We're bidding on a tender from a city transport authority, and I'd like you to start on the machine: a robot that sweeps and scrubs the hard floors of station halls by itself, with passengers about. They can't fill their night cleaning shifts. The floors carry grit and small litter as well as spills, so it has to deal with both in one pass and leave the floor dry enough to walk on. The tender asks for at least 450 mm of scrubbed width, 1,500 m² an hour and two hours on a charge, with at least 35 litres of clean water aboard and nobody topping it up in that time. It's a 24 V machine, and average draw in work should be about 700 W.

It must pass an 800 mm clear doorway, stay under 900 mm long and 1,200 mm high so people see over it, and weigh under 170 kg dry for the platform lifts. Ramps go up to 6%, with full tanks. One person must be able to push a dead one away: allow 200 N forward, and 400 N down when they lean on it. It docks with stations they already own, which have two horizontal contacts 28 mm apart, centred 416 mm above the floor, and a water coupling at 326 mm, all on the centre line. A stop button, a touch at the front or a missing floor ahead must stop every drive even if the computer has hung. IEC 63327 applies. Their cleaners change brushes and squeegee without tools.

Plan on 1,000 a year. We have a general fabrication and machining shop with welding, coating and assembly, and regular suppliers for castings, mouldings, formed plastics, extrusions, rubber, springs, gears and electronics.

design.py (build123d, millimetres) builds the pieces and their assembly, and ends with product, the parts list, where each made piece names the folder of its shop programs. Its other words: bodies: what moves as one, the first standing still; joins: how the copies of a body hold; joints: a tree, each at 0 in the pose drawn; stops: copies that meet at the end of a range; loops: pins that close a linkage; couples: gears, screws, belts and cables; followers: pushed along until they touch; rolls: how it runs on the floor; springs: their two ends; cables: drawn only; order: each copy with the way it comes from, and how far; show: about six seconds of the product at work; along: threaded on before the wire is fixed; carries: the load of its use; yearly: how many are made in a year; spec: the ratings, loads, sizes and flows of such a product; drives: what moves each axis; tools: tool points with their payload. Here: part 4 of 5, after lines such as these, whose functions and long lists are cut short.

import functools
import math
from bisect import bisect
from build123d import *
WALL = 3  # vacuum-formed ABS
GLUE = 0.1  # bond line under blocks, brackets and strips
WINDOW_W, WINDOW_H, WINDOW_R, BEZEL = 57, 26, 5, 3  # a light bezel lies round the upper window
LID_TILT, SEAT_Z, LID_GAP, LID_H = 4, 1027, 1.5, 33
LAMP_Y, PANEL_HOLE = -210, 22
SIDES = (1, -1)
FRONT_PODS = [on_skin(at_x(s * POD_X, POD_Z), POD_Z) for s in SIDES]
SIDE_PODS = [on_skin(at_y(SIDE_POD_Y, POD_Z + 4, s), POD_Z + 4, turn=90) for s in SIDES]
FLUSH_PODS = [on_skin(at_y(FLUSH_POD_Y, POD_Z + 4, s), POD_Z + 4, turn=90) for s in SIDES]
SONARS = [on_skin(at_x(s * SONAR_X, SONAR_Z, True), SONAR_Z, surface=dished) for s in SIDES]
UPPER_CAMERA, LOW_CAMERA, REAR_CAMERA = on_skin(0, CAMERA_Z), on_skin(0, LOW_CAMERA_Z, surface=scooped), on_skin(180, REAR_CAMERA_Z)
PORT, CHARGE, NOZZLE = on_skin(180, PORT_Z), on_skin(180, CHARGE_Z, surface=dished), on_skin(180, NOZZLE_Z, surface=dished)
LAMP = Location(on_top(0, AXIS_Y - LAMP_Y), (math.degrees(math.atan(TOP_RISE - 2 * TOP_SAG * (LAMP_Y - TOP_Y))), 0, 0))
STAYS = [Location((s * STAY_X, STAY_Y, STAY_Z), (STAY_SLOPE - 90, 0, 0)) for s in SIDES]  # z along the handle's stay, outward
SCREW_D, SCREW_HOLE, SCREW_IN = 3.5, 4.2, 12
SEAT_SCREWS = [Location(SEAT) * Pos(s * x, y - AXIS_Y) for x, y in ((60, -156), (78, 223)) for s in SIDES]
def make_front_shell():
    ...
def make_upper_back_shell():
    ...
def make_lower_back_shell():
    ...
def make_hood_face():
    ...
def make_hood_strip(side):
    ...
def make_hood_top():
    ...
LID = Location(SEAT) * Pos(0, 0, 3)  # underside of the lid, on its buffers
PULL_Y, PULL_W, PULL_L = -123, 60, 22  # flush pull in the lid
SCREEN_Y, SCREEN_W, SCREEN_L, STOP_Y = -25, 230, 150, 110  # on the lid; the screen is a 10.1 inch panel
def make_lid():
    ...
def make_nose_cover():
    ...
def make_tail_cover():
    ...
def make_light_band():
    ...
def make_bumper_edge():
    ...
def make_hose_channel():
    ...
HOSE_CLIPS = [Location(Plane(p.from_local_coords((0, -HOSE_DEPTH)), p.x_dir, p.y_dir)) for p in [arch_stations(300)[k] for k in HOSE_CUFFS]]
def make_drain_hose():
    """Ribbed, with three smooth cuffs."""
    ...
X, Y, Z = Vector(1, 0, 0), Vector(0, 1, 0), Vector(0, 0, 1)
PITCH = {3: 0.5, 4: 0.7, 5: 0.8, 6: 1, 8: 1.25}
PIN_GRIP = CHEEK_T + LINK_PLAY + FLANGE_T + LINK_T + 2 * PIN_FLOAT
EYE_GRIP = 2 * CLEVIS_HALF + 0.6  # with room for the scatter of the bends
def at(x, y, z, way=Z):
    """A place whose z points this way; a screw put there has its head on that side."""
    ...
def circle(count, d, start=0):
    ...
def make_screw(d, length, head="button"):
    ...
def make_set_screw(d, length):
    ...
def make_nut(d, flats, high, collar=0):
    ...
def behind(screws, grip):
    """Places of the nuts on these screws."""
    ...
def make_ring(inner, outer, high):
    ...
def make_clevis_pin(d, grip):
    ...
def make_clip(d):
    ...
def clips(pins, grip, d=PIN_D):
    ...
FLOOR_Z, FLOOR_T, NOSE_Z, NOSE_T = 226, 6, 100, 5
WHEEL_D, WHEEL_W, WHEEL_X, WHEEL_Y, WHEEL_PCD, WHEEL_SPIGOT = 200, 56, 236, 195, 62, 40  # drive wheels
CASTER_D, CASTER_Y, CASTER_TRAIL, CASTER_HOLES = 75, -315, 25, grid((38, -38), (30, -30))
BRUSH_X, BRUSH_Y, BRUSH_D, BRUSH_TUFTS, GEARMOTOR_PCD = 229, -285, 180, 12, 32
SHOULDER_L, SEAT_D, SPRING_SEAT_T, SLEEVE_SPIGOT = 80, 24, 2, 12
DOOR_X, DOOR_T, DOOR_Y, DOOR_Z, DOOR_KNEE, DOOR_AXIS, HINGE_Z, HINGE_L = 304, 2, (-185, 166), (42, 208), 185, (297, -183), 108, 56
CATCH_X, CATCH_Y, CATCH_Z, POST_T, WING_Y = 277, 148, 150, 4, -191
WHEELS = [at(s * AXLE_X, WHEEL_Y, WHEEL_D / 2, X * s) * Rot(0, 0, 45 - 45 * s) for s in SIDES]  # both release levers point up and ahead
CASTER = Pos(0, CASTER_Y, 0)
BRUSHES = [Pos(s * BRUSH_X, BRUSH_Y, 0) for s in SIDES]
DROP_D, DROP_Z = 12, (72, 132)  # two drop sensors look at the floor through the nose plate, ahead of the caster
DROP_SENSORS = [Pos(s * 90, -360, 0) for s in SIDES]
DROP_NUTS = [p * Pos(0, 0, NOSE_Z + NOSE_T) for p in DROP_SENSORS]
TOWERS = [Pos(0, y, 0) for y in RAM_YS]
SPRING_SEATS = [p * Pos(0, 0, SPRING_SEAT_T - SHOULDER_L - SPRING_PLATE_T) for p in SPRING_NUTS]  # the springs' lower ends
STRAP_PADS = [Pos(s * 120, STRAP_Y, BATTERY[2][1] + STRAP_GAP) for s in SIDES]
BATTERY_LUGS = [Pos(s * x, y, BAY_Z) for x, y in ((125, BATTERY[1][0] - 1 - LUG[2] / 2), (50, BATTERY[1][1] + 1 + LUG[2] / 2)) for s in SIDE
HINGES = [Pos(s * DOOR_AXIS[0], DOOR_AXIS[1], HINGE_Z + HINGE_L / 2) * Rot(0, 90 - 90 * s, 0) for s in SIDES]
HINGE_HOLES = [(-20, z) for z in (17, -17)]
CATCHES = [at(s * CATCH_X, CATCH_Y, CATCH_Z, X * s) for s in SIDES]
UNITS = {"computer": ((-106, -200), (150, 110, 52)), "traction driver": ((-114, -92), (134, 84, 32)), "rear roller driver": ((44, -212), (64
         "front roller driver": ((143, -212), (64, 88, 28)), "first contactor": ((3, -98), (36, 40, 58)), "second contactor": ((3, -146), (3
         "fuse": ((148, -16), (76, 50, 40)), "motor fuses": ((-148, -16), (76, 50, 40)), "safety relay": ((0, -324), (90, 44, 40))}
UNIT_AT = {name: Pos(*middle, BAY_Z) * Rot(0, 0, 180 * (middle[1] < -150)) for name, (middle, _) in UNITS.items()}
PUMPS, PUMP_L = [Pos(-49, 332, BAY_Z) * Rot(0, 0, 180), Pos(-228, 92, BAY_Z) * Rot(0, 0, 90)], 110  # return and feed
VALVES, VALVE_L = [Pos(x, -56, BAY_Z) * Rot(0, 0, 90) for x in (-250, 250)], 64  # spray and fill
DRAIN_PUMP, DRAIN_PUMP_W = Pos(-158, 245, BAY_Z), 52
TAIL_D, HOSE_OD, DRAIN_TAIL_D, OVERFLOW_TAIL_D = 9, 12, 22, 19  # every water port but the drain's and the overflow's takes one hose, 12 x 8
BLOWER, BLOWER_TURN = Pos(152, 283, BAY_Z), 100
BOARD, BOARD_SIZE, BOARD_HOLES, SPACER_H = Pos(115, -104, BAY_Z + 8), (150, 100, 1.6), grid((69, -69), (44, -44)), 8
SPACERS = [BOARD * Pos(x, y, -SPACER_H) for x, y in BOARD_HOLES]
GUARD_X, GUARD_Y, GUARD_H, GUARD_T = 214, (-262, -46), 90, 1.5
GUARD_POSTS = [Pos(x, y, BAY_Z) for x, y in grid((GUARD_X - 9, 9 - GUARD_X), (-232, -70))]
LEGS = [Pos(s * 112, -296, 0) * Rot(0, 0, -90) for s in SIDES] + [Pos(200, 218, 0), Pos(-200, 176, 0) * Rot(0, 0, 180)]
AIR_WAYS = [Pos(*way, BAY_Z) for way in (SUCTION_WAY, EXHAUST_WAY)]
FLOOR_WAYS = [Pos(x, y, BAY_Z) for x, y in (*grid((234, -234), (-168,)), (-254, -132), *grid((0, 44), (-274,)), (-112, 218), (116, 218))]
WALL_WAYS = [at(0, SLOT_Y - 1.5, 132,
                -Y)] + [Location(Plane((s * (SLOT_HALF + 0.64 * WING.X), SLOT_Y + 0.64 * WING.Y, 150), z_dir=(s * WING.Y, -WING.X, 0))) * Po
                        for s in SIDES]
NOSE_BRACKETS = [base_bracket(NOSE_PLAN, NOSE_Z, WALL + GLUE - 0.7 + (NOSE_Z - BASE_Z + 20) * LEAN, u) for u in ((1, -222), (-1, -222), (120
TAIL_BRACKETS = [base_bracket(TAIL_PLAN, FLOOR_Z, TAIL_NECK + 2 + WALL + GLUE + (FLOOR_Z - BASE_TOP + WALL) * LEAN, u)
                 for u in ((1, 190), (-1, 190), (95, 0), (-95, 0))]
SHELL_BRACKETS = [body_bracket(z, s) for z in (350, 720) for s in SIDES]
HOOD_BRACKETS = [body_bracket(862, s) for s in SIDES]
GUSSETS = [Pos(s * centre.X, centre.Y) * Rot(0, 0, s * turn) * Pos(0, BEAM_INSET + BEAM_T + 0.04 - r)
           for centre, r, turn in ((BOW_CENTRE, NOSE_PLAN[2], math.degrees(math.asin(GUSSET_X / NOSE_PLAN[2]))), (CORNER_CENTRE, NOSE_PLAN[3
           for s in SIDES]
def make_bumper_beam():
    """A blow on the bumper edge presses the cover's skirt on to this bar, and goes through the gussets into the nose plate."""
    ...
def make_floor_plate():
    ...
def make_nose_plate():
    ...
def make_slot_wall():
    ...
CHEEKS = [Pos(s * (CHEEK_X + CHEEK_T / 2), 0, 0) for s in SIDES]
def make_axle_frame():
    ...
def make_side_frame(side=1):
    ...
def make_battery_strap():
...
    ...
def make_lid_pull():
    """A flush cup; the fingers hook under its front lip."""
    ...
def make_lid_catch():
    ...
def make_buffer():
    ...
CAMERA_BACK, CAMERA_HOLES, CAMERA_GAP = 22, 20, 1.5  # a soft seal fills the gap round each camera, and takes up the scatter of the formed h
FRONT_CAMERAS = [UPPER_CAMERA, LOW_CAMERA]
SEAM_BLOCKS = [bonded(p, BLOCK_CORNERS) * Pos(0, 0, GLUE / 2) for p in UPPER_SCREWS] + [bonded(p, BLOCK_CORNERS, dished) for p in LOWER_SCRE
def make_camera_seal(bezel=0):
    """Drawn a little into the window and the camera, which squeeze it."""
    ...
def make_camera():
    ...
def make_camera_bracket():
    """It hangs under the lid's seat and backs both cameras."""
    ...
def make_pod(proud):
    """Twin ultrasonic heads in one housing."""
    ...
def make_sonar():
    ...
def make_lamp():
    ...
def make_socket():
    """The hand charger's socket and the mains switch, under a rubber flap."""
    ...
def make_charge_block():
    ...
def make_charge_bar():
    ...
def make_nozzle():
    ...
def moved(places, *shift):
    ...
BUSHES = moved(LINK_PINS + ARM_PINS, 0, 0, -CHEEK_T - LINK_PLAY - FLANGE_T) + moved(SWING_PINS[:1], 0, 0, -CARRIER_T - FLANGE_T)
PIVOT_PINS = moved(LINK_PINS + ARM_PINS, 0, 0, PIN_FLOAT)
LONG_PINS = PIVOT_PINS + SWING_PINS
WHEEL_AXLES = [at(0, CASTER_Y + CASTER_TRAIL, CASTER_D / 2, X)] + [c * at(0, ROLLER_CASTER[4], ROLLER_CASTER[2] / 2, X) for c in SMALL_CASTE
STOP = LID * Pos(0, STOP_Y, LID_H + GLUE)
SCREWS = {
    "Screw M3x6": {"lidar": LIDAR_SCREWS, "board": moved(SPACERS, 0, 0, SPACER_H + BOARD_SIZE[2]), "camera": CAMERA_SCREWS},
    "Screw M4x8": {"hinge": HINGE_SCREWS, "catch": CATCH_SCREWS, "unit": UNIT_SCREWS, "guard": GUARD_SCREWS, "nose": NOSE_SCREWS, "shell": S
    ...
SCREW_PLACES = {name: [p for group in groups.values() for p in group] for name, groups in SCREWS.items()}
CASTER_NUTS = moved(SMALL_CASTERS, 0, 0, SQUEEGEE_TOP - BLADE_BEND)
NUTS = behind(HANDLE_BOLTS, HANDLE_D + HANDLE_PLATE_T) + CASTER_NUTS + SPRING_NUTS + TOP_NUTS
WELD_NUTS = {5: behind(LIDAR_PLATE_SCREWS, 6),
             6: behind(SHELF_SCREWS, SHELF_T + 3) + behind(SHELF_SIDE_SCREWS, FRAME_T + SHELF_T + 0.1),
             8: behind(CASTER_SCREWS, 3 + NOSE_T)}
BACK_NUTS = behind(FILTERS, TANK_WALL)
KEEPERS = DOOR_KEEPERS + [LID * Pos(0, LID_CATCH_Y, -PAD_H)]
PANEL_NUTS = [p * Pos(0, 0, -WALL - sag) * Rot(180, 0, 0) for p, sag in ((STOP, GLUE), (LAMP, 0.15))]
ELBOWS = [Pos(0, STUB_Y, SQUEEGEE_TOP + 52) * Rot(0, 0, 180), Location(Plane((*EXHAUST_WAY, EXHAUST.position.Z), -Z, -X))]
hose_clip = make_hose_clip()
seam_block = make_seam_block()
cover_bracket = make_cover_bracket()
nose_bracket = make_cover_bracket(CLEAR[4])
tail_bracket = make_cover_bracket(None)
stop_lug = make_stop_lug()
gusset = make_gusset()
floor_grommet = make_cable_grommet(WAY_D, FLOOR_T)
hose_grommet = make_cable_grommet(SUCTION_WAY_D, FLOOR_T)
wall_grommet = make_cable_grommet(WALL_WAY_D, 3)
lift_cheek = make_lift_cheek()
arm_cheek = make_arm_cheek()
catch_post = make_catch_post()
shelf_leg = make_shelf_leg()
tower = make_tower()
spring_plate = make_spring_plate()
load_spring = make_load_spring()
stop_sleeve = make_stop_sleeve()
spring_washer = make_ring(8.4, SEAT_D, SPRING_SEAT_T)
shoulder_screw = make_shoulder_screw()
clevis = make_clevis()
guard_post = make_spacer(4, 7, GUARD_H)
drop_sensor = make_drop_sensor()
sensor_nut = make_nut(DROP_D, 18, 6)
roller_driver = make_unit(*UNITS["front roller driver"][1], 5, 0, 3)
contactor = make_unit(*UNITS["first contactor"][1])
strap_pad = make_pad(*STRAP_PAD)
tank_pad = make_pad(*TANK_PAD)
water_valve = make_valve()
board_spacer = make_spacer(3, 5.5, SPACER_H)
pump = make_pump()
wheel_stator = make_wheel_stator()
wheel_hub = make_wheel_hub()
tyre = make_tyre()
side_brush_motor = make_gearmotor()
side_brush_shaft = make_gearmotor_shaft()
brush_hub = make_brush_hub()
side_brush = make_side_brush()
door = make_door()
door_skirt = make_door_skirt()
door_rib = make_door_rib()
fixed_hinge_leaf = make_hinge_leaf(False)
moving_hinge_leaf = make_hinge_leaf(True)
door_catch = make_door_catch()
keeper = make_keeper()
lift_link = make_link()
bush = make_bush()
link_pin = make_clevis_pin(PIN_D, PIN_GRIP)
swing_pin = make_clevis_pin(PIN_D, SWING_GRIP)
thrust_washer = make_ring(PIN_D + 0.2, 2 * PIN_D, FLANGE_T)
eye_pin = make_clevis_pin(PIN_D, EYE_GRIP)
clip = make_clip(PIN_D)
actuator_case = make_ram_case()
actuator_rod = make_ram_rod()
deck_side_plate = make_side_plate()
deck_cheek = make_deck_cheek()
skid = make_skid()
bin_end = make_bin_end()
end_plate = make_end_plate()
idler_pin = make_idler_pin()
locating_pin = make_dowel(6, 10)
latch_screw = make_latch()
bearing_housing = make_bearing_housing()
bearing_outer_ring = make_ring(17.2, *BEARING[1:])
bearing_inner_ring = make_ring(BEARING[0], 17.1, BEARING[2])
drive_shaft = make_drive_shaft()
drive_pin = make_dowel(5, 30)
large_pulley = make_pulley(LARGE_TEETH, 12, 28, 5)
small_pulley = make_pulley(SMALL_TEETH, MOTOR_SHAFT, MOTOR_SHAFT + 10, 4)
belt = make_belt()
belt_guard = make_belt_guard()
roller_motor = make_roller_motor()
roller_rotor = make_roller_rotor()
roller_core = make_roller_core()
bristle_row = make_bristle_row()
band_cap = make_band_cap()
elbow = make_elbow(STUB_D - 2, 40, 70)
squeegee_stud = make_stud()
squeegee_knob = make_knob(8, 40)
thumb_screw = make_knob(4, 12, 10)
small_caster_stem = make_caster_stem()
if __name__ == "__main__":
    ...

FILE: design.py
    small_caster_fork = make_fork((CASTER_CROWN, 3, 11), *ROLLER_CASTER[2:], 6)
    small_caster_wheel = make_caster_wheel(*ROLLER_CASTER[2:4])
    handle_plate = make_handle_plate()
    cover_pull = make_pull()
    sealing_washer = make_ring(4.3, 9, WASHER_T)
    insert = make_insert()
    cover_knob = make_knob(5, 26, 14)
    recycling_filter = make_filter()
    tank_fitting = make_fitting()
    float_switch = make_float_switch()
    back_nut = make_nut(FILTER_STEM, 41, 8)
    float_boss = make_float_boss()
    pipe_clamp = make_pipe_clamp()
    riser_clip = make_riser_clip()
    port_bracket = make_port_bracket()
    pipe_grommet = make_grommet()
    riser = make_riser()
    handle_plug = make_handle_plug()
    lid_pin = make_clevis_pin(6, LID_GRIP)
    small_clip = make_clip(6)
    lid_post = make_lid_post()
    buffer = make_buffer()
    depth_camera = make_camera()
    camera_seal = make_camera_seal()
    ultrasonic_pod = make_pod(7)
    flat_ultrasonic_pod = make_pod(1.5)
    rear_sonar = make_sonar()
    panel_nut = make_nut(PANEL_HOLE, 26, 4)
    charging_bar = make_charge_bar()
    lock_nut = make_nut(6, 10, 5.2, 1.8)
    thin_nut = make_nut(6, 10, 3.2)
    lock_nut_m4 = make_nut(4, 7, 3.2, 1.8)
    lock_nut_m5 = make_nut(5, 8, 4.7, 1.5)
    weld_nut_m5 = make_nut(5, 10, 4)
    weld_nut_m6 = make_nut(6, 11, 5)
    weld_nut_m8 = make_nut(8, 14, 6.5)
    screw_m3x6 = make_screw(3, 6)
    screw_m4x8 = make_screw(4, 8)
    screw_m4x10 = make_screw(4, 10)
    screw_m5x8 = make_screw(5, 8)
    stop_screw = make_screw(5, 10, "cap")
    screw_m5x10 = make_screw(5, 10)
    screw_m6x10 = make_screw(6, 10)
    screw_m6x12 = make_screw(6, 12)
    screw_m6x16 = make_screw(6, 16)
    screw_m6x35 = make_screw(6, 35)
    screw_m8x16 = make_screw(8, 16, "cap")
    cover_screw = make_screw(SCREW_D, 13)
    set_screw_m5 = make_set_screw(5, 8)
    set_screw_m4 = make_set_screw(4, 5)
    flushing_plug = make_set_screw(8, 8)
    assembly = Compound(children=[
        Location() * make_front_shell(),  # Front shell-1
        Location() * make_upper_back_shell(),  # Upper back shell-1
        Location() * make_lower_back_shell(),  # Lower back shell-1
        Location() * make_hood_face(),  # Hood face-1
        Location() * make_hood_top(),  # Hood top-1
        Location() * make_hood_strip(1),  # Left hood strip-1
        Location() * make_hood_strip(-1),  # Right hood strip-1
        LID * make_lid(),  # Lid-1
        Location() * make_nose_cover(),  # Nose cover-1
        Location() * make_tail_cover(),  # Tail cover-1
        Location() * make_light_band(),  # Light band-1
        Location() * make_bumper_edge(),  # Bumper edge-1
        Location() * make_hose_channel(),  # Hose channel-1
        Location() * make_drain_hose(),  # Drain hose-1
        *[place * hose_clip for place in HOSE_CLIPS],  # Hose clip
        *[place * seam_block for place in SEAM_BLOCKS],  # Seam block
        *[place * cover_bracket for place in SHELL_BRACKETS + HOOD_BRACKETS],  # Cover bracket
        *[place * tail_bracket for place in TAIL_BRACKETS],  # Tail bracket
        *[place * nose_bracket for place in NOSE_BRACKETS],  # Nose bracket
        Location() * make_floor_plate(),  # Floor plate-1
        Location() * make_nose_plate(),  # Nose plate-1
        Location() * make_bumper_beam(),  # Bumper beam-1
        *[place * gusset for place in GUSSETS],  # Gusset
        *[place * stop_lug for place in BATTERY_LUGS + TANK_LUGS],  # Stop lug
        Location() * make_slot_wall(),  # Slot wall-1
        *[place * floor_grommet for place in FLOOR_WAYS],  # Floor grommet
        *[place * hose_grommet for place in AIR_WAYS],  # Hose grommet
        *[place * wall_grommet for place in WALL_WAYS + LINER_WAYS],  # Wall grommet
        *[place * lift_cheek for place in CHEEKS],  # Lift cheek
        *[place * arm_cheek for place in CHEEKS],  # Arm cheek
        Location() * make_axle_frame(),  # Axle frame-1
        *[place * catch_post for place in [Pos(s * (CATCH_X - POST_T / 2), 0, 0) for s in SIDES]],  # Catch post
        *[place * shelf_leg for place in LEGS],  # Shelf leg
        Location() * make_side_frame(1),  # Left side frame-1
        Location() * make_side_frame(-1),  # Right side frame-1
        *[place * tower for place in TOWERS],  # Tower
        *[place * spring_plate for place in TOWERS],  # Spring plate

        *[place * load_spring for place in SPRING_SEATS],  # Load spring
        *[place * stop_sleeve for place in SPRING_SEATS],  # Stop sleeve
        *[place * spring_washer for place in moved(SPRING_SEATS, 0, 0, -SPRING_SEAT_T)],  # Spring washer
        *[place * shoulder_screw for place in behind(SPRING_SEATS, SPRING_SEAT_T)],  # Shoulder screw
        *[place * clevis for place in HIGH_CLEVISES + LOW_CLEVISES + STRUT_CLEVISES],  # Clevis
        Location() * make_battery(),  # Battery-1
        Location() * make_battery_strap(),  # Battery strap-1
        *[place * strap_pad for place in STRAP_PADS],  # Strap pad
        Location() * make_drip_guard(),  # Drip guard-1
        *[place * guard_post for place in GUARD_POSTS],  # Guard post
        Location() * make_lidar_plate(),  # Lidar plate-1
        Location() * make_lidar(),  # Lidar-1
        *[place * drop_sensor for place in DROP_SENSORS],  # Drop sensor
        *[place * sensor_nut for place in DROP_NUTS + behind(DROP_NUTS, NOSE_T)],  # Sensor nut
        UNIT_AT["computer"] * make_unit(*UNITS["computer"][1], 12, 6),  # Computer-1
        UNIT_AT["traction driver"] * make_unit(*UNITS["traction driver"][1], 10, 0, 5),  # Traction driver-1
        *[place * roller_driver for place in [UNIT_AT["front roller driver"], UNIT_AT["rear roller driver"]]],  # Roller driver
        *[place * contactor for place in [UNIT_AT["first contactor"], UNIT_AT["second contactor"]]],  # Contactor
        UNIT_AT["safety relay"] * make_unit(*UNITS["safety relay"][1]),  # Safety relay-1
        UNIT_AT["fuse"] * make_unit(*UNITS["fuse"][1]),  # Fuse block-1
        UNIT_AT["motor fuses"] * make_unit(*UNITS["motor fuses"][1]),  # Motor fuse block-1
        BOARD * make_controller_board(),  # Controller board-1
        *[place * board_spacer for place in SPACERS],  # Board spacer
        *[place * pump for place in PUMPS],  # Pump
        *[place * water_valve for place in VALVES],  # Water valve
        DRAIN_PUMP * make_drain_pump(),  # Drain pump-1
        BLOWER * make_blower(),  # Blower-1
        *[place * wheel_stator for place in WHEELS],  # Wheel stator
        *[place * wheel_hub for place in WHEELS],  # Wheel hub
        *[place * tyre for place in WHEELS],  # Tyre
        CASTER * make_caster_plate(),  # Caster plate-1
        CASTER * make_fork((NOSE_Z - 11.1, 5.8, 30), CASTER_D, 25, CASTER_TRAIL, 16),  # Caster fork-1
        WHEEL_AXLES[0] * make_caster_wheel(CASTER_D, 25),  # Caster wheel-1
        *[place * side_brush_motor for place in BRUSHES],  # Side brush motor
        *[place * side_brush_shaft for place in BRUSHES],  # Side brush shaft
        *[place * brush_hub for place in BRUSHES],  # Brush hub
        *[place * side_brush for place in BRUSHES],  # Side brush
        *[place * door for place in DOORS],  # Door
        *[place * door_skirt for place in SKIRTS],  # Door skirt
        *[place * door_rib for place in DOOR_RIBS],  # Door rib
        *[place * fixed_hinge_leaf for place in HINGES],  # Fixed hinge leaf
        *[place * moving_hinge_leaf for place in HINGES],  # Moving hinge leaf
        *[place * door_catch for place in CATCHES],  # Door catch
        *[place * keeper for place in KEEPERS],  # Keeper
        *[place * lift_link for place in LINKS],  # Lift link
        *[place * bush for place in BUSHES],  # Bush
        *[place * link_pin for place in PIVOT_PINS],  # Link pin
        *[place * swing_pin for place in SWING_PINS],  # Swing pin
        *[place * thrust_washer for place in THRUST_WASHERS],  # Thrust washer
        *[place * eye_pin for place in EYE_PINS],  # Eye pin
        *[place * clip for place in clips(PIVOT_PINS, PIN_GRIP) + clips(SWING_PINS, SWING_GRIP) + clips(EYE_PINS, EYE_GRIP)],  # Clip
        *[place * actuator_case for place in RAMS],  # Actuator case
        *[place * actuator_rod for place in RAMS],  # Actuator rod
        DECK * make_deck_hood(),  # Deck hood-1
        *[place * deck_side_plate for place in ENDS],  # Deck side plate
        *[place * deck_cheek for place in CHEEKS],  # Deck cheek
        *[place * skid for place in ENDS],  # Skid
        DECK * Pos(0, SPRAY_Y, SPRAY_Z) * make_spray_bar(),  # Spray bar-1
        DECK * Pos(0, SPRAY_Y, SPRAY_Z) * SPRAY_INLET * make_nipple(),  # Spray nipple-1
        DECK * make_bin(),  # Debris bin-1
        *[place * bin_end for place in ENDS],  # Bin end
        *[place * end_plate for place in IDLERS],  # End plate
        *[place * idler_pin for place in IDLERS],  # Idler pin
        *[place * locating_pin for place in LOCATORS + BRUSH_PINS],  # Locating pin
        *[place * latch_screw for place in LATCHES],  # Latch screw
        *[place * bearing_housing for place in ROLLERS],  # Bearing housing
        *[place * bearing_outer_ring for place in BEARINGS],  # Bearing outer ring
        *[place * bearing_inner_ring for place in BEARINGS],  # Bearing inner ring
        *[place * drive_shaft for place in ROLLERS],  # Drive shaft
        *[place * drive_pin for place in [r * at(-15, 0, DOG_X, X) for r in ROLLERS]],  # Drive pin
        *[place * large_pulley for place in ROLLERS],  # Large pulley
        *[place * small_pulley for place in MOTORS],  # Small pulley
        *[place * belt for place in ROLLERS],  # Belt
        *[place * belt_guard for place in ROLLERS],  # Belt guard
        *[place * roller_motor for place in MOTORS],  # Roller motor
        *[place * roller_rotor for place in MOTORS],  # Roller rotor
        *[place * roller_core for place in ROLLERS],  # Roller core
        *[place * bristle_row for place in [r * Rot(0, 0, 360 * k / BRISTLE_ROWS) for r in ROLLERS for k in range(BRISTLE_ROWS)]],  # Bristle row
        Location() * make_squeegee_arm(),  # Squeegee arm-1
        Location() * make_carrier(),  # Squeegee carrier-1
        Location() * make_squeegee_plate(),  # Squeegee plate-1
        Location() * make_lip("rear"),  # Rear lip-1
        Location() * make_lip("front"),  # Front lip-1
        Location() * make_blade("rear"),  # Rear blade-1
        Location() * make_blade("front"),  # Front blade-1
        Location() * make_band("rear"),  # Rear band-1
        Location() * make_band("front"),  # Front band-1
        *[place * band_cap for place in BAND_CAPS],  # Band cap
        Pos(0, STUB_Y, SQUEEGEE_TOP) * make_suction_stub(),  # Suction stub-1
        *[place * elbow for place in ELBOWS],  # Elbow
        *[place * squeegee_stud for place in moved(KNOBS, 0, 0, -CARRIER_T)],  # Squeegee stud
        *[place * squeegee_knob for place in KNOBS],  # Squeegee knob
        *[place * thumb_screw for place in SCREW_PLACES["Thumb screw"]],  # Thumb screw
        *[place * small_caster_stem for place in SMALL_CASTERS],  # Small caster stem
        *[place * small_caster_fork for place in SMALL_CASTERS],  # Small caster fork
        *[place * small_caster_wheel for place in WHEEL_AXLES[1:]],  # Small caster wheel
        Location() * make_shelf(),  # Shelf-1
        Location() * make_spine(),  # Spine-1
        Location() * make_seat_bracket(),  # Seat bracket-1
        Location() * make_riser_bracket(),  # Riser bracket-1
        *[place * port_bracket for place in PORT_BRACKETS],  # Port bracket
        Location() * make_top_frame(),  # Top frame-1
        *[place * tank_pad for place in TANK_PADS],  # Tank pad
        *[place * handle_plate for place in [Pos(s * (HANDLE_PLATE_X + HANDLE_PLATE_T / 2), 0, 0) for s in SIDES]],  # Handle plate
        Location() * make_tank("clean"),  # Clean tank-1
        Location() * make_tank("dirty"),  # Dirty tank-1
        COVERS["clean"] * make_tank_cover("clean"),  # Clean tank cover-1
        COVERS["dirty"] * make_tank_cover("dirty"),  # Dirty tank cover-1
        COVERS["clean"] * make_gasket("clean"),  # Clean tank gasket-1
        COVERS["dirty"] * make_gasket("dirty"),  # Dirty tank gasket-1
        *[place * cover_pull for place in PULLS],  # Cover pull
        *[place * sealing_washer for place in moved(PULL_SCREWS, 0, 0, -WASHER_T)],  # Sealing washer
        *[place * insert for place in moved(COVER_KNOBS, 0, 0, -WALL - GASKET_T)],  # Insert
        *[place * cover_knob for place in COVER_KNOBS + BRUSH_KNOBS],  # Cover knob
        Pos(0, TANKS["dirty"][4], NECK_TOP) * make_basket(),  # Strainer basket-1
        *[place * recycling_filter for place in FILTERS],  # Recycling filter
        *[place * tank_fitting for place in FITTINGS],  # Tank fitting
        *[place * float_switch for place in FLOATS],  # Float switch
        *[place * back_nut for place in BACK_NUTS],  # Back nut
        *[place * float_boss for place in BOSSES],  # Float boss
        DRAIN_FITTING * make_fitting(DRAIN_D, DRAIN_TAIL_D),  # Drain fitting-1
        STRAINER * make_fitting(FITTING_D, TAIL_D, 90),  # Suction strainer-1
        OVERFLOW * make_fitting(OVERFLOW_BUSH_D, OVERFLOW_TAIL_D),  # Overflow-1
        STANDPIPES[0] * make_shut_off(),  # Shut-off-1
        STANDPIPES[0] * Pos(CAGE_X, 0, SEAT_H - CAGE_H + 2 + FLOAT_BALL / 2) * make_float_ball(),  # Float ball-1
        STANDPIPES[1] * make_swan_neck(),  # Swan neck-1
        *[place * pipe_clamp for place in PIPE_CLAMPS],  # Pipe clamp
        *[place * riser_clip for place in RISER_CLIPS],  # Riser clip
        *[place * pipe_grommet for place in GROMMETS],  # Pipe grommet
        *[place * riser for place in RISERS],  # Riser
        RING * make_handle(),  # Handle-1
        STAYS[0] * make_handle_stay(1),  # Left handle stay-1
        STAYS[1] * make_handle_stay(-1),  # Right handle stay-1
        *[place * handle_plug for place in RING_ENDS],  # Handle plug
        Location() * make_stay_collar(1),  # Left stay grommet-1
        Location() * make_stay_collar(-1),  # Right stay grommet-1
        LID * make_lid_liner(),  # Lid liner-1
        LID * make_lid_hinge(),  # Lid hinge-1
        *[place * lid_pin for place in LID_PINS],  # Lid pin
        *[place * small_clip for place in clips(LID_PINS, LID_GRIP, 6)],  # Small clip
        STRUT * make_strut_rod(),  # Strut rod-1
        STRUT * make_strut_case(),  # Strut case-1
        LID * Pos(0, SCREEN_Y, LID_H) * make_screen(),  # Screen-1
        STOP * make_stop_plate(),  # Stop plate-1
        STOP * make_stop_button(),  # Stop button-1
        *[place * lid_post for place in LID_POSTS],  # Lid post
        LID * Pos(0, PULL_Y, LID_H + GLUE) * make_lid_pull(),  # Lid pull-1
        LID * Pos(0, LID_CATCH_Y) * make_lid_catch(),  # Lid catch-1
        *[place * buffer for place in BUFFERS],  # Buffer
        *[place * depth_camera for place in FRONT_CAMERAS + [REAR_CAMERA]],  # Depth camera
        UPPER_CAMERA * make_camera_seal(BEZEL),  # Camera bezel-1
        *[place * camera_seal for place in [LOW_CAMERA, REAR_CAMERA]],  # Camera seal
        Location() * make_camera_bracket(),  # Camera bracket-1
        *[place * ultrasonic_pod for place in FRONT_PODS + SIDE_PODS],  # Ultrasonic pod
        *[place * flat_ultrasonic_pod for place in FLUSH_PODS],  # Flat ultrasonic pod
        *[place * rear_sonar for place in SONARS],  # Rear sonar
        LAMP * make_lamp(),  # Status lamp-1
        *[place * panel_nut for place in PANEL_NUTS],  # Panel nut
        PORT * make_socket(),  # Charging socket-1
        CHARGE * make_charge_block(),  # Charging block-1
        *[place * charging_bar for place in [CHARGE * Pos(0, s * 14) for s in SIDES]],  # Charging bar
        NOZZLE * make_nozzle(),  # Filling nozzle-1
        NOZZLE * Pos(0, 0, -WALL - 0.1) * Rot(180, 0, 0) * make_nut(12, 18, 6),  # Nozzle nut-1
        *[place * lock_nut for place in NUTS],  # Lock nut
        *[place * thin_nut for place in behind(CASTER_NUTS, SQUEEGEE_T)],  # Thin nut
        *[place * lock_nut_m4 for place in behind(SEAT_SCREWS[:2], WALL + 2)],  # Lock nut M4
        *[place * lock_nut_m5 for place in behind(LID_STOPS, SPINE_T)],  # Lock nut M5
        *[place * weld_nut_m5 for place in WELD_NUTS[5]],  # Weld nut M5
        *[place * weld_nut_m6 for place in WELD_NUTS[6]],  # Weld nut M6
        *[place * weld_nut_m8 for place in WELD_NUTS[8]],  # Weld nut M8
        *[place * screw_m3x6 for place in SCREW_PLACES["Screw M3x6"]],  # Screw M3x6
        *[place * screw_m4x8 for place in SCREW_PLACES["Screw M4x8"]],  # Screw M4x8
        *[place * screw_m4x10 for place in SCREW_PLACES["Screw M4x10"]],  # Screw M4x10
        *[place * screw_m5x8 for place in SCREW_PLACES["Screw M5x8"]],  # Screw M5x8
        *[place * stop_screw for place in SCREW_PLACES["Stop screw"]],  # Stop screw
        *[place * screw_m5x10 for place in SCREW_PLACES["Screw M5x10"]],  # Screw M5x10
        *[place * screw_m6x10 for place in SCREW_PLACES["Screw M6x10"]],  # Screw M6x10
        *[place * screw_m6x12 for place in SCREW_PLACES["Screw M6x12"]],  # Screw M6x12
        *[place * screw_m6x16 for place in SCREW_PLACES["Screw M6x16"]],  # Screw M6x16
        *[place * screw_m6x35 for place in SCREW_PLACES["Screw M6x35"]],  # Screw M6x35
        *[place * screw_m8x16 for place in SCREW_PLACES["Screw M8x16"]],  # Screw M8x16
        *[place * cover_screw for place in SCREW_PLACES["Cover screw"]],  # Cover screw
        *[place * set_screw_m5 for place in SCREW_PLACES["Set screw M5"]],  # Set screw M5
        *[place * set_screw_m4 for place in SCREW_PLACES["Set screw M4"]],  # Set screw M4
        *[place * flushing_plug for place in SCREW_PLACES["Flushing plug"]],  # Flushing plug
    ])


# ---------------------------------------------------------------- the product
STEEL, STAINLESS, ALUMINIUM = "mild steel S235", "stainless steel 304", "aluminium 5052-H32"
WHITE, SILVER, BLACK, BRIGHT, PLASTIC, HANDLE_PAINT = "white plastic", "#a9a9b0 paint", "black paint", "stainless steel", "black plastic", "#8f8f95 paint"
HUB_MOTOR = "geared hub motor 200 mm, 24 V 250 W, with encoder, spring-applied brake with latching hand release, and PU tyre"
GEARMOTOR = "sealed DC gear motor 42 mm, 24 V 25 W, 130 rpm"
ROLLER_MOTOR = "sealed brushless motor 60 mm, 24 V 400 W, 1.27 N m at 3000 rpm, with Hall sensors and thermistor"
ACTUATOR = "self-locking linear actuator 24 V 30 W, 1000 N, stroke 50, with limit switches and 10k position potentiometer"
CASTER_UNIT, SMALL_CASTER = "swivel castor 75, plate 96 x 80, 100 kg", "swivel castor 25 with stem M6"
SEALED_BEARING = "sealed ball bearing 6001-2RS C3, 12 x 28 x 8"
ROLLER_BRUSH, DOOR_HINGE = "roller brush 95 x 500, nylon on a PP core", "butt hinge 56, tapped M4"
GAS_STRUT, CHARGE_UNIT = "gas spring 8/18, 80 N, stroke 110", "docking contact block 50 A, two poles"
SHUT_OFF = "float-ball shut-off for a 38 mm pipe, with screened cage"


def made(folder, material, finish):
    return {"folder": folder, "material": material, "finish": finish}


def bought(name, finish, material, grams, threads=()):
    found = [t for entry in threads for t in (entry if isinstance(entry, list) else [entry])]
    return {"bought": name, "finish": finish, "material": material, "grams": grams, **({"threads": found} if found else {})}


def thread(outside, d, pitch=None):
    return {"male": outside, "d": d, "pitch": pitch or PITCH[d]}


def male(d, start, end, pitch=None):
    return {**thread(True, d, pitch), "from": [0, 0, start], "to": [0, 0, end]}


def female(d, spots, start, end, pitch=None):
    return [{**thread(False, d, pitch), "from": [x, y, start], "to": [x, y, end]} for x, y in spots]


# Light band, bumper edge, hose channel, drain hose, hood strips, socket flap and stay grommets are pliant stock parts, drawn as they lie on the covers;
# the two stay grommets are one and the same part, and so are the two strips
PIECES = {
    "Front shell": made("front_shell", "ABS", WHITE),
    "Upper back shell": made("upper_back_shell", "ABS", WHITE),
    "Lower back shell": made("lower_back_shell", "ABS", WHITE),
    "Hood face": made("hood_face", "ABS", SILVER),
    "Hood top": made("hood_top", "ABS", SILVER),
    "Left hood strip": bought("ABS strip 28 x 1.5, cut to length, left", WHITE, "ABS", 6),
    "Right hood strip": bought("ABS strip 28 x 1.5, cut to length, right", WHITE, "ABS", 6),
    "Lid": made("lid", "ABS", SILVER),
    "Nose cover": made("nose_cover", "ABS", "#87858d plastic"),
    "Tail cover": made("tail_cover", "ABS", "#87858d plastic"),
    "Light band": bought("flexible LED strip 24 V 8 W in an opal sleeve, cut to length", "#d5e6f7 plastic", "PVC", 60),
    "Bumper edge": bought("pressure-sensitive safety edge 24 x 8, EPDM, with 8k2 end resistor, cut to length", "black rubber", "rubber EPDM", 220),
    "Hose channel": bought("soft PVC channel 48 x 34 with flanges, cut to length", "grey plastic", "PVC", 700),
    "Drain hose": bought("ribbed drain hose 30 with cuffs and cap", "black rubber", "rubber EPDM", 450),
    "Hose clip": bought("self-adhesive hose clip 30", PLASTIC, "PA6", 3),
    "Seam block": made("seam_block", "ABS", WHITE),
    "Cover bracket": made("cover_bracket", STAINLESS, BRIGHT),
    "Nose bracket": made("nose_bracket", STAINLESS, BRIGHT),
    "Tail bracket": made("tail_bracket", STEEL, BLACK),
    "Floor plate": made("floor_plate", STEEL, BLACK),
    "Nose plate": made("nose_plate", STEEL, BLACK),
    "Bumper beam": made("bumper_beam", STEEL, BLACK),
    "Gusset": made("gusset", STEEL, BLACK),
    "Stop lug": made("stop_lug", STEEL, BLACK),
    "Slot wall": made("slot_wall", STEEL, BLACK),
    "Floor grommet": bought("cable grommet for a 32 mm hole in 6 mm plate", "black rubber", "rubber EPDM", 3),
    "Hose grommet": bought("grommet for a 58 mm hole in 6 mm plate", "black rubber", "rubber EPDM", 6),
    "Wall grommet": bought("cable grommet for a 26 mm hole in 3 mm sheet", "black rubber", "rubber EPDM", 2),
    "Lift cheek": made("lift_cheek", STEEL, BLACK),
    "Arm cheek": made("arm_cheek", STEEL, BLACK),
    "Axle frame": made("axle_frame", STEEL, BLACK),
    "Catch post": made("catch_post", STEEL, BLACK),
    "Shelf leg": made("shelf_leg", STEEL, BLACK),
    "Left side frame": made("left_side_frame", STEEL, BLACK),
    "Right side frame": made("right_side_frame", STEEL, BLACK),
    "Tower": made("tower", STEEL, BLACK),
    "Spring plate": made("spring_plate", STAINLESS, BRIGHT),
    "Load spring": made("load_spring", "spring steel", "steel"),
    "Stop sleeve": made("stop_sleeve", "acetal (POM)", "white plastic"),
    "Spring washer": bought("large washer ISO 7093 8.4 x 24 x 2", BRIGHT, "stainless steel 304", 6),
    "Shoulder screw": bought("shoulder screw ISO 7379 8 x 80, M6", "blackened steel", "steel", 39, [male(6, -SHOULDER_L, -SHOULDER_L - 11)]),
    "Clevis": made("clevis", STAINLESS, BRIGHT),
    "Battery": bought("LiFePO4 battery 24 V 60 Ah with protection board, thermistor and CAN", "#2f3a4a paint", "steel", 16000),
    "Battery strap": made("battery_strap", STEEL, BLACK),
    "Strap pad": bought("self-adhesive EPDM foam pad 40 x 40 x 5", "black rubber", "foam", 1),
    "Drip guard": made("drip_guard", STAINLESS, BRIGHT),
    "Guard post": bought("hexagon spacer M4 x 90, male and female", "zinc steel", "steel", 28,
                         [male(4, 0, -FLOOR_T), female(4, [(0, 0)], GUARD_H, GUARD_H - 10)]),
    "Lidar plate": made("lidar_plate", STEEL, BLACK),
    "Lidar": bought("2D lidar 24 V 4 W, 270 degrees, Ethernet", PLASTIC, "PC", 260),
    "Drop sensor": bought("optical distance switch M12 x 1, 24 V 1 W, 20 to 150 mm, PNP, IP67", BRIGHT, STAINLESS, 25,
                          [male(DROP_D, DROP_Z[1] - 8, DROP_Z[0], 1)]),
    "Sensor nut": {"bought": "ISO4035 M12x1"},
    "Computer": bought("fanless navigation computer 24 V 45 W with IMU and 4G", "dark grey paint", "aluminium", 1300),
    "Traction driver": bought("two-channel servo driver 24 V 2 x 30 A with brake outputs, CAN", BLACK, "aluminium", 450),
    "Roller driver": bought("brushless motor driver 24 V 30 A with current limit, CAN", BLACK, "aluminium", 260),
    "Contactor": bought("DC contactor 24 V 100 A with a second pole 10 A and a mirror contact, coil 5 W", PLASTIC, "PA6", 330),
    "Safety relay": bought("splash-proof safety relay 24 V 3 W for a two-channel stop button, an 8k2 edge and two PNP sensors, with feedback loop",
                           "yellow plastic", "PA6", 210),
    "Fuse block": bought("splash-proof fuse box with negative bar, main fuse 80 A, charge fuse 50 A, 10 A and 5 A", PLASTIC, "PA6", 240),
    "Motor fuse block": bought("splash-proof fuse box with negative bar and fuses 40 A, 2 x 25 A, 20 A and 3 A", PLASTIC, "PA6", 220),
    "Controller board": made("controller_board", "FR4", "green paint"),
    "Board spacer": bought("hexagon spacer M3 x 8, male and female", "brass", "brass", 2, [male(3, 0, -FLOOR_T), female(3, [(0, 0)], SPACER_H, 1)]),
    "Pump": bought("diaphragm pump 24 V 20 W 2 L/min", PLASTIC, "PP", 600),
    "Water valve": bought("solenoid valve 24 V 6 W, normally closed, 6 bar", PLASTIC, "PA6", 160),
    "Drain pump": bought("open-impeller drain pump 24 V 30 W 20 L/min, 22 mm ports", PLASTIC, "PP", 520),
    "Blower": bought("brushless bypass vacuum blower 24 V 350 W 13 kPa with driver", "dark grey plastic", "aluminium", 2300),
    "Wheel stator": bought(HUB_MOTOR, "steel", "steel", 3200, [female(6, circle(4, WHEEL_PCD, 45), 0, 7.5)]),
    "Wheel hub": bought(HUB_MOTOR, "aluminium", "aluminium", 2000),
    "Tyre": bought(HUB_MOTOR, "grey rubber", "TPU", 750),
    "Caster plate": bought(CASTER_UNIT, "zinc steel", "steel", 330),
    "Caster fork": bought(CASTER_UNIT, "blackened steel", "steel", 260),
    "Caster wheel": bought(CASTER_UNIT, "#3a3a3c rubber", "TPU", 160),
    "Side brush motor": bought(GEARMOTOR, "steel", "steel", 520, [female(4, circle(4, GEARMOTOR_PCD, 45), NOSE_Z + NOSE_T, NOSE_Z + NOSE_T + 8)]),
    "Side brush shaft": bought(GEARMOTOR, "steel", "steel", 40),
    "Brush hub": made("brush_hub", "aluminium 6061-T6", "aluminium"),
    "Side brush": bought("side brush 180, nylon tufts in a PP disc", PLASTIC, "PP", 110),
    "Door": made("door", STAINLESS, "#87858d paint"),
    "Door skirt": made("door_skirt", "rubber EPDM", "black rubber"),
    "Door rib": made("door_rib", STAINLESS, "#87858d paint"),
    "Fixed hinge leaf": bought(DOOR_HINGE, BRIGHT, "stainless steel 304", 45,
                               [{**thread(False, 4), "from": [x, WING_Y + 1.5 - DOOR_AXIS[1], z], "to": [x, WING_Y + 5.5 - DOOR_AXIS[1], z]}
                                for x, z in HINGE_HOLES]),
    "Moving hinge leaf": bought(DOOR_HINGE, BRIGHT, "stainless steel 304", 40),
    "Door catch": bought("magnetic door catch 40 N", PLASTIC, "PA6", 25),
    "Keeper": bought("self-adhesive steel keeper 40 x 16 for a magnetic catch", "zinc steel", "steel", 4),
    "Lift link": made("lift_link", STAINLESS, BRIGHT),
    "Bush": bought("flanged polymer bush 10 x 12 x 4", "#d9c78a plastic", "acetal (POM)", 1),
    "Link pin": bought("grooved clevis pin 10 x 15", BRIGHT, "stainless steel 304", 12),
    "Swing pin": bought("grooved clevis pin 10 x 14", BRIGHT, "stainless steel 304", 11),
    "Thrust washer": bought("polymer thrust washer 10 x 20 x 1", "#d9c78a plastic", "acetal (POM)", 0.3),
    "Eye pin": bought("grooved clevis pin 10 x 35, hardened, zinc plated", "zinc steel", "steel", 25),
    "Clip": {"bought": "DIN6799 8", "finish": BRIGHT, "material": STAINLESS},
    "Actuator case": bought(ACTUATOR, "aluminium", "aluminium", 850),
    "Actuator rod": bought(ACTUATOR, BRIGHT, "stainless steel 304", 150),
    "Deck hood": made("deck_hood", STAINLESS, BRIGHT),
    "Deck side plate": made("deck_side_plate", STAINLESS, BRIGHT),
    "Deck cheek": made("deck_cheek", STAINLESS, BRIGHT),
    "Skid": bought("clip-on glide strip for 5 mm plate, 58 long", "white plastic", "HDPE", 3),
    "Spray bar": made("spray_bar", STAINLESS, BRIGHT),
    "Spray nipple": bought("weld-on hose nipple for 8 mm hose", BRIGHT, "stainless steel 304", 5),
    "Debris bin": made("debris_bin", STAINLESS, BRIGHT),
    "Bin end": made("bin_end", STAINLESS, BRIGHT),
    "End plate": made("end_plate", STAINLESS, BRIGHT),
    "Idler pin": made("idler_pin", STAINLESS, BRIGHT),

    "Locating pin": {"bought": "ISO2338 6x10", "finish": BRIGHT, "material": STAINLESS},
    "Latch screw": bought("lever screw M5 x 8", "red plastic", "PA6", 14, [male(5, 0, -8)]),
    "Bearing housing": made("bearing_housing", "aluminium 6061-T6", "aluminium"),
    "Bearing outer ring": bought(SEALED_BEARING, "steel", "steel", 15),
    "Bearing inner ring": bought(SEALED_BEARING, "steel", "steel", 7),
    "Drive shaft": made("drive_shaft", STAINLESS, BRIGHT),
    "Drive pin": {"bought": "ISO2338 5x30", "finish": BRIGHT, "material": STAINLESS},
    "Large pulley": bought("toothed pulley HTD 5M, 42 teeth, 15 wide, bore 12", "aluminium", "aluminium", 150,
                           [{**thread(False, 5), "from": [14, 0, SET_X], "to": [6, 0, SET_X]}]),
    "Small pulley": bought("toothed pulley HTD 5M, 14 teeth, 15 wide, bore 10, flanged", "aluminium", "aluminium", 16,
                           [{**thread(False, 4), "from": [MOTOR_SHAFT / 2 + 5, 0, SET_X], "to": [MOTOR_SHAFT / 2, 0, SET_X]}]),
    "Belt": bought("toothed belt HTD 340-5M-15", "black rubber", "rubber CR", 20),
    "Belt guard": made("belt_guard", STAINLESS, BRIGHT),
    "Roller motor": bought(ROLLER_MOTOR, BLACK, "steel", 1300, [female(4, MOTOR_HOLES, PLATE_X, PLATE_X - 9)]),
    "Roller rotor": bought(ROLLER_MOTOR, "steel", "steel", 450),
    "Roller core": bought(ROLLER_BRUSH, "#6f7250 plastic", "PP", 650),
    "Bristle row": bought(ROLLER_BRUSH, PLASTIC, "PA6", 35),
    "Squeegee arm": made("squeegee_arm", STAINLESS, BRIGHT),
    "Squeegee carrier": made("squeegee_carrier", STAINLESS, BRIGHT),
    "Squeegee plate": made("squeegee_plate", STAINLESS, BRIGHT),
    "Rear lip": made("rear_lip", STAINLESS, BRIGHT),
    "Front lip": made("front_lip", STAINLESS, BRIGHT),
    "Rear blade": made("rear_blade", "rubber NR", "#8c2a22 rubber"),
    "Front blade": made("front_blade", "rubber NR", "#8c2a22 rubber"),
    "Rear band": made("rear_band", STAINLESS, BRIGHT),
    "Front band": made("front_band", STAINLESS, BRIGHT),
    "Band cap": made("band_cap", STAINLESS, BRIGHT),
    "Suction stub": made("suction_stub", STAINLESS, BRIGHT),
    "Elbow": bought("rubber hose elbow for 38 mm pipe, 90 degrees", "black rubber", "rubber EPDM", 70),
    "Squeegee stud": bought("weld stud M8 x 16", BRIGHT, "stainless steel 304", 6, [male(8, STUD_L, 0)]),
    "Squeegee knob": bought("star knob 40, tapped M8", "orange plastic", "PA6", 25, [female(8, [(0, 0)], 0, 16)]),
    "Thumb screw": bought("knurled thumb screw M4 x 10, head 12", BRIGHT, "stainless steel 304", 6, [male(4, 0, -10)]),
    "Small caster stem": bought(SMALL_CASTER, "zinc steel", "steel", 18, [male(6, CASTER_CROWN + 4, CASTER_CROWN + 24)]),
    "Small caster fork": bought(SMALL_CASTER, "zinc steel", "steel", 20),
    "Small caster wheel": bought(SMALL_CASTER, "grey rubber", "TPU", 10),
    "Shelf": made("shelf", STEEL, BLACK),
    "Spine": made("spine", STEEL, BLACK),
    "Seat bracket": made("seat_bracket", STEEL, BLACK),
    "Riser bracket": made("riser_bracket", STEEL, BLACK),
    "Port bracket": made("port_bracket", STEEL, BLACK),
    "Top frame": made("top_frame", STAINLESS, BRIGHT),
    "Tank pad": bought("self-adhesive EPDM foam pad 30 x 30 x 20", "black rubber", "foam", 3),
    "Handle plate": made("handle_plate", STAINLESS, BRIGHT),
    "Clean tank": made("clean_tank", "HDPE", PLASTIC),
    "Dirty tank": made("dirty_tank", "HDPE", PLASTIC),
    "Clean tank cover": made("clean_tank_cover", "ABS", PLASTIC),
    "Dirty tank cover": made("dirty_tank_cover", "ABS", PLASTIC),
    "Clean tank gasket": made("clean_tank_gasket", "foam", "black rubber"),
    "Dirty tank gasket": made("dirty_tank_gasket", "foam", "black rubber"),
    "Cover pull": bought("bow handle 96, M4", BRIGHT, "stainless steel 304", 70, [female(4, [(s * PULL_PITCH / 2, 0) for s in SIDES], 0, 10)]),
    "Sealing washer": {"bought": "NYLON M4"},
    "Insert": {"bought": "INSERT M5x6"},
    "Cover knob": bought("knurled knob 26 with stud M5 x 14", PLASTIC, "PA6", 12, [male(5, 0, -14)]),
    "Strainer basket": bought("strainer basket 58 x 83 x 300, 0.5 mm mesh, with side inlet and one closed side", BRIGHT, "stainless steel 304", 300),
    "Recycling filter": bought("filter housing with screw cap and 10 inch pleated cartridge, on a twin-port stem M32 x 1.5 with sealing ring", "white plastic",
                               "PP", 620, [male(FILTER_STEM, 0, -18, 1.5)]),
    "Tank fitting": bought("spin-weld hose tail for 8 mm hose", PLASTIC, "HDPE", 6),
    "Drain fitting": bought("spin-weld hose tail for 22 mm hose", PLASTIC, "HDPE", 9),
    "Suction strainer": bought("spin-weld hose tail for 8 mm hose, with a finger strainer of 0.3 mm mesh", PLASTIC, "HDPE", 11),
    "Overflow": bought("push-in tank connector with rubber bush, for a 20.5 mm hole and 19 mm hose", "black rubber", "rubber EPDM", 10),
    "Float boss": bought("spin-weld boss M16 x 1.5", PLASTIC, "HDPE", 4, [female(FLOAT_D, [(0, 0)], BOSS_H, -TANK_WALL, 1.5)]),
    "Float switch": bought("side-mount float switch M16 x 1.5 with sealing ring", "white plastic", "PP", 20, [male(16, 0, -14, 1.5)]),
    "Back nut": bought("back nut M32 x 1.5", "grey plastic", "PP", 5, [female(FILTER_STEM, [(0, 0)], 0, 8, 1.5)]),
    "Shut-off": bought(SHUT_OFF, "grey plastic", "PVC", 130),
    "Float ball": {**bought(SHUT_OFF, "white plastic", "PP", 6), "rattles": True},
    "Pipe clamp": bought("worm-drive hose clamp 32 to 50", BRIGHT, "stainless steel 304", 22),
    "Riser clip": bought("rubber-lined stand-off pipe clip 38", BRIGHT, "stainless steel 304", 30),
    "Swan neck": bought("rubber swan neck for 38 mm pipe", "black rubber", "rubber EPDM", 80),
    "Pipe grommet": bought("pipe-to-tank seal 38", "black rubber", "rubber EPDM", 15),
    "Riser": made("riser", STAINLESS, BRIGHT),
    "Handle": made("handle", STAINLESS, HANDLE_PAINT),
    "Left handle stay": made("left_handle_stay", STAINLESS, HANDLE_PAINT),
    "Right handle stay": made("right_handle_stay", STAINLESS, HANDLE_PAINT),
    "Handle plug": bought("domed tube plug 22", "dark grey plastic", "LDPE", 4),
    "Left stay grommet": bought("oval rubber grommet 78 x 42, left", "#55555a rubber", "rubber EPDM", 6),
    "Right stay grommet": bought("oval rubber grommet 78 x 42, right", "#55555a rubber", "rubber EPDM", 6),
    "Lid liner": made("lid_liner", ALUMINIUM, "aluminium"),
    "Lid hinge": made("lid_hinge", STAINLESS, BRIGHT),
    "Lid pin": bought("grooved clevis pin 6 x 12, hardened, zinc plated", "zinc steel", "steel", 3),
    "Small clip": {"bought": "DIN6799 5"},
    "Strut rod": bought(GAS_STRUT, "chrome", "steel", 50),
    "Strut case": bought(GAS_STRUT, BLACK, "steel", 90),
    "Screen": bought("touch screen 10.1 inch 12 V 6 W, open frame", "#101114 plastic", "glass", 480),
    "Stop plate": bought("self-adhesive legend plate for a 22 mm button", "#b9b9bd plastic", "ABS", 8),
    "Stop button": bought("emergency stop button 22 mm, latching, two NC contacts 24 V 10 A", "#6e1414 plastic", "PA6", 40, [male(PANEL_HOLE, 0, -14, 1)]),
    "Lid post": made("lid_post", "ABS", WHITE),
    "Lid pull": bought("flush pull 66 x 28", "#a9a9b0 plastic", "ABS", 8),
    "Lid catch": bought("self-adhesive neodymium magnet 40 x 15 x 2, 20 N", "chrome", "steel", 9),
    "Buffer": {"bought": "FOOT 10x3"},
    "Depth camera": bought("depth camera, USB 5 V 2 W", "#151517 plastic", "PC", 70,
                           [female(3, [(s * CAMERA_HOLES, 0) for s in SIDES], -CAMERA_BACK, 7 - CAMERA_BACK)]),
    "Camera bracket": made("camera_bracket", STEEL, BLACK),
    "Camera seal": bought("window seal for the depth camera", "black rubber", "rubber EPDM", 2),
    "Camera bezel": bought("window seal with bezel for the depth camera", "#c4c4ca rubber", "rubber EPDM", 4),
    "Ultrasonic pod": bought("twin ultrasonic sensor 12 V, raised housing", WHITE, "ABS", 25),
    "Flat ultrasonic pod": bought("twin ultrasonic sensor 12 V, flat housing", WHITE, "ABS", 22),
    "Rear sonar": bought("ultrasonic sensor 18 mm, 12 V", WHITE, "ABS", 12),
    "Status lamp": bought("dome indicator lamp 22 mm, 24 V 1 W", "#1f9be0 plastic", "PC", 25, [male(PANEL_HOLE, 0, -20, 1)]),
    "Panel nut": bought("panel nut M22 x 1", PLASTIC, "PA6", 2, [female(PANEL_HOLE, [(0, 0)], 0, 4, 1)]),
    "Charging socket": bought("panel with charging socket 50 A and key switch, under a rubber flap", "#1c1c1e rubber", "PA6", 180),
    "Charging block": bought(CHARGE_UNIT, PLASTIC, "PA6", 50),
    "Charging bar": bought(CHARGE_UNIT, "copper", "copper", 48),
    "Filling nozzle": bought("water inlet coupling M12 with check valve, for 8 mm hose", BRIGHT, "stainless steel 304", 30, [male(12, 0, -12, 1.75)]),
    "Nozzle nut": {"bought": "ISO4035 M12"},
    "Lock nut": {"bought": "ISO7040 M6"},
    "Thin nut": {"bought": "ISO4035 M6"},
    "Lock nut M4": {"bought": "ISO10511 M4"},
    "Lock nut M5": {"bought": "ISO7040 M5"},
    "Weld nut M5": bought("hexagon weld nut DIN 929 M5", BLACK, "mild steel S235", 2, [female(5, [(0, 0)], 0, 4)]),
    "Weld nut M6": bought("hexagon weld nut DIN 929 M6", BLACK, "mild steel S235", 3, [female(6, [(0, 0)], 0, 5)]),
    "Weld nut M8": bought("hexagon weld nut DIN 929 M8", BLACK, "mild steel S235", 6, [female(8, [(0, 0)], 0, 6.5)]),
    "Screw M3x6": {"bought": "ISO7380 M3x6"},
    "Screw M4x8": {"bought": "ISO7380 M4x8 A2 with nylon patch", "finish": BRIGHT, "material": STAINLESS},
    "Screw M4x10": {"bought": "ISO7380 M4x10 A2 with nylon patch", "finish": BRIGHT, "material": STAINLESS},
    "Screw M5x8": {"bought": "ISO7380 M5x8 with nylon patch"},
    "Stop screw": {"bought": "ISO4762 M5x10"},
    "Screw M5x10": {"bought": "ISO7380 M5x10 with nylon patch"},
    "Screw M6x10": {"bought": "ISO7380 M6x10 with nylon patch"},
    "Screw M6x12": {"bought": "ISO7380 M6x12 with nylon patch"},
    "Screw M6x16": {"bought": "ISO7380 M6x16"},
    "Screw M6x35": {"bought": "ISO7380 M6x35"},
    "Screw M8x16": {"bought": "ISO4762 M8x16 with nylon patch"},
    "Cover screw": {"bought": "TAPPING 3.5x13"},
    "Set screw M5": {"bought": "ISO4026 M5x8 A2 with nylon patch", "finish": BRIGHT, "material": STAINLESS},
    "Set screw M4": {"bought": "ISO4026 M4x5 A2 with nylon patch", "finish": BRIGHT, "material": STAINLESS},
    "Flushing plug": {"bought": "ISO4026 M8x8 A2 with nylon patch", "finish": BRIGHT, "material": STAINLESS},
}


def xyz(v):
    return [round(c, 4) + 0.0 for c in (v.position if isinstance(v, Location) else Vector(v))]


def out_of(place):
    return Plane(place).z_dir


def some(name, *numbers):
    return [f"{name}-{k}" for n in numbers for k in (n if isinstance(n, range) else [n])]


def first(name, count):
    return some(name, range(1, count + 1))


def screws(use, part=slice(None)):
    """The screws of one use: (copy, place)."""
    name = next(name for name, groups in SCREWS.items() if use in groups)
    start = sum(len(SCREWS[name][u]) for u in list(SCREWS[name])[:list(SCREWS[name]).index(use)])
    return [(f"{name}-{start + k}", p) for k, p in enumerate(SCREWS[name][use], 1)][part]


def names(use, part=slice(None)):
    return [name for name, _ in screws(use, part)]


def half(k, count):
    return slice((k - 1) * count, k * count)


def pin_name(k):
    """The pin under the k-th clip."""
    links = len(PIVOT_PINS)
    return f"Link pin-{k}" if k <= links else f"Swing pin-{k - links}"


def pinned(*numbers):
    return [name for k in numbers for name in (pin_name(k), f"Clip-{k}")]


def eyed(k):
    return [f"Clevis-{k}", f"Eye pin-{k}", f"Clip-{len(LONG_PINS) + k}"]


def each(k, *pieces):
    return [f"{name}-{k}" for name in pieces]


LIFT = {1: "deck", 2: "squeegee"}
PAIR, HAND, END, TANK = (1, 2), {1: "left", 2: "right"}, {1: "front", 2: "rear"}, {1: "Clean", 2: "Dirty"}
BODIES = {
    "frame": ["Floor plate-1"],
    **{f"{HAND[k]} wheel": each(k, "Wheel hub", "Tyre") for k in PAIR},
    "caster fork": ["Caster fork-1"], "caster wheel": ["Caster wheel-1"],
    **{f"{HAND[k]} side brush": each(k, "Side brush shaft", "Brush hub", "Side brush") + some("Cover knob", k + 2)
       + some("Locating pin", range(3 * k + 2, 3 * k + 5)) + names("brush hub", half(k, 1))
       for k in PAIR},
    **{f"{HAND[k]} door": each(k, "Door", "Door skirt", "Moving hinge leaf", "Keeper") + some("Door rib", 2 * k - 1, 2 * k) for k in PAIR},
    "lower link": ["Lift link-1", *some("Bush", 1, 2, 5, 6)], "upper link": ["Lift link-2", *some("Bush", 3, 4, 7, 8)],
    "deck": each(1, "Deck hood", "Spray bar", "Spray nipple", "Debris bin") + eyed(3) + pinned(5, 6, 7, 8) + first("Locating pin", 4) + names("housing")
            + names("belt guard") + names("motor") + names("spray bar")
            + some("Bearing outer ring", 1, 2, 4, 5) + some("Bearing inner ring", 3, 6)
            + [n for k in PAIR for n in each(k, "Deck side plate", "Deck cheek", "Bin end", "End plate", "Idler pin", "Latch screw", "Bearing housing", "Belt",
                    "Belt guard", "Roller motor", "Skid")],
    **{f"{END[k]} roller": each(k, "Roller core", "Drive shaft", "Drive pin", "Large pulley") + some("Bristle row", range(8 * k - 7, 8 * k + 1))
       + some("Bearing inner ring", 3 * k - 2, 3 * k - 1)
       + some("Bearing outer ring", 3 * k) + names("large pulley", half(k, 1)) for k in PAIR},
    **{f"{END[k]} rotor": each(k, "Roller rotor", "Small pulley") + names("small pulley", half(k, 1)) for k in PAIR},
    **{f"{LIFT[k]} spring plate": [f"Spring plate-{k}", *eyed(k), *some("Lock nut", 2 * k + 5, 2 * k + 6), *some("Shoulder screw", 2 * k - 1, 2 * k),
                                   *some("Spring washer", 2 * k - 1, 2 * k)] for k in PAIR},
    "deck actuator": ["Actuator case-1"], "deck rod": ["Actuator rod-1"], "squeegee actuator": ["Actuator case-2"], "squeegee rod": ["Actuator rod-2"],
    "squeegee arm": ["Squeegee arm-1", *eyed(4), *some("Bush", 9, 10, 11)],
    "squeegee": each(1, "Squeegee carrier", "Squeegee plate", "Rear lip", "Front lip", "Rear blade", "Front blade", "Rear band", "Front band", "Suction stub")
            + ["Elbow-1"] + pinned(11, 12, 13) + first("Thrust washer", len(THRUST_WASHERS))
                + first("Band cap", 2) + first("Squeegee knob", 2) + first("Squeegee stud", 2) + first("Thin nut", 2) + first("Small caster stem", 2)
                + some("Lock nut", 5, 6) + names("blade"),
    **{f"{HAND[k]} small fork": [f"Small caster fork-{k}"] for k in PAIR}, **{f"{HAND[k]} small wheel": [f"Small caster wheel-{k}"] for k in PAIR},
    "lid": each(1, "Lid", "Lid liner", "Lid hinge", "Screen", "Stop plate", "Stop button", "Panel nut", "Lid catch", "Lid pull")
            + first("Lid post", len(LID_POSTS)) + names("post") + eyed(6) + names("lid") + some("Wall grommet", 4, 5),
    "strut rod": ["Strut rod-1"], "strut case": ["Strut case-1"]}

BLOCK_ON = ["Hood top-1"] * 6 + ["Front shell-1"] * 4 + ["Upper back shell-1"] * 5 + ["Front shell-1"] * 4
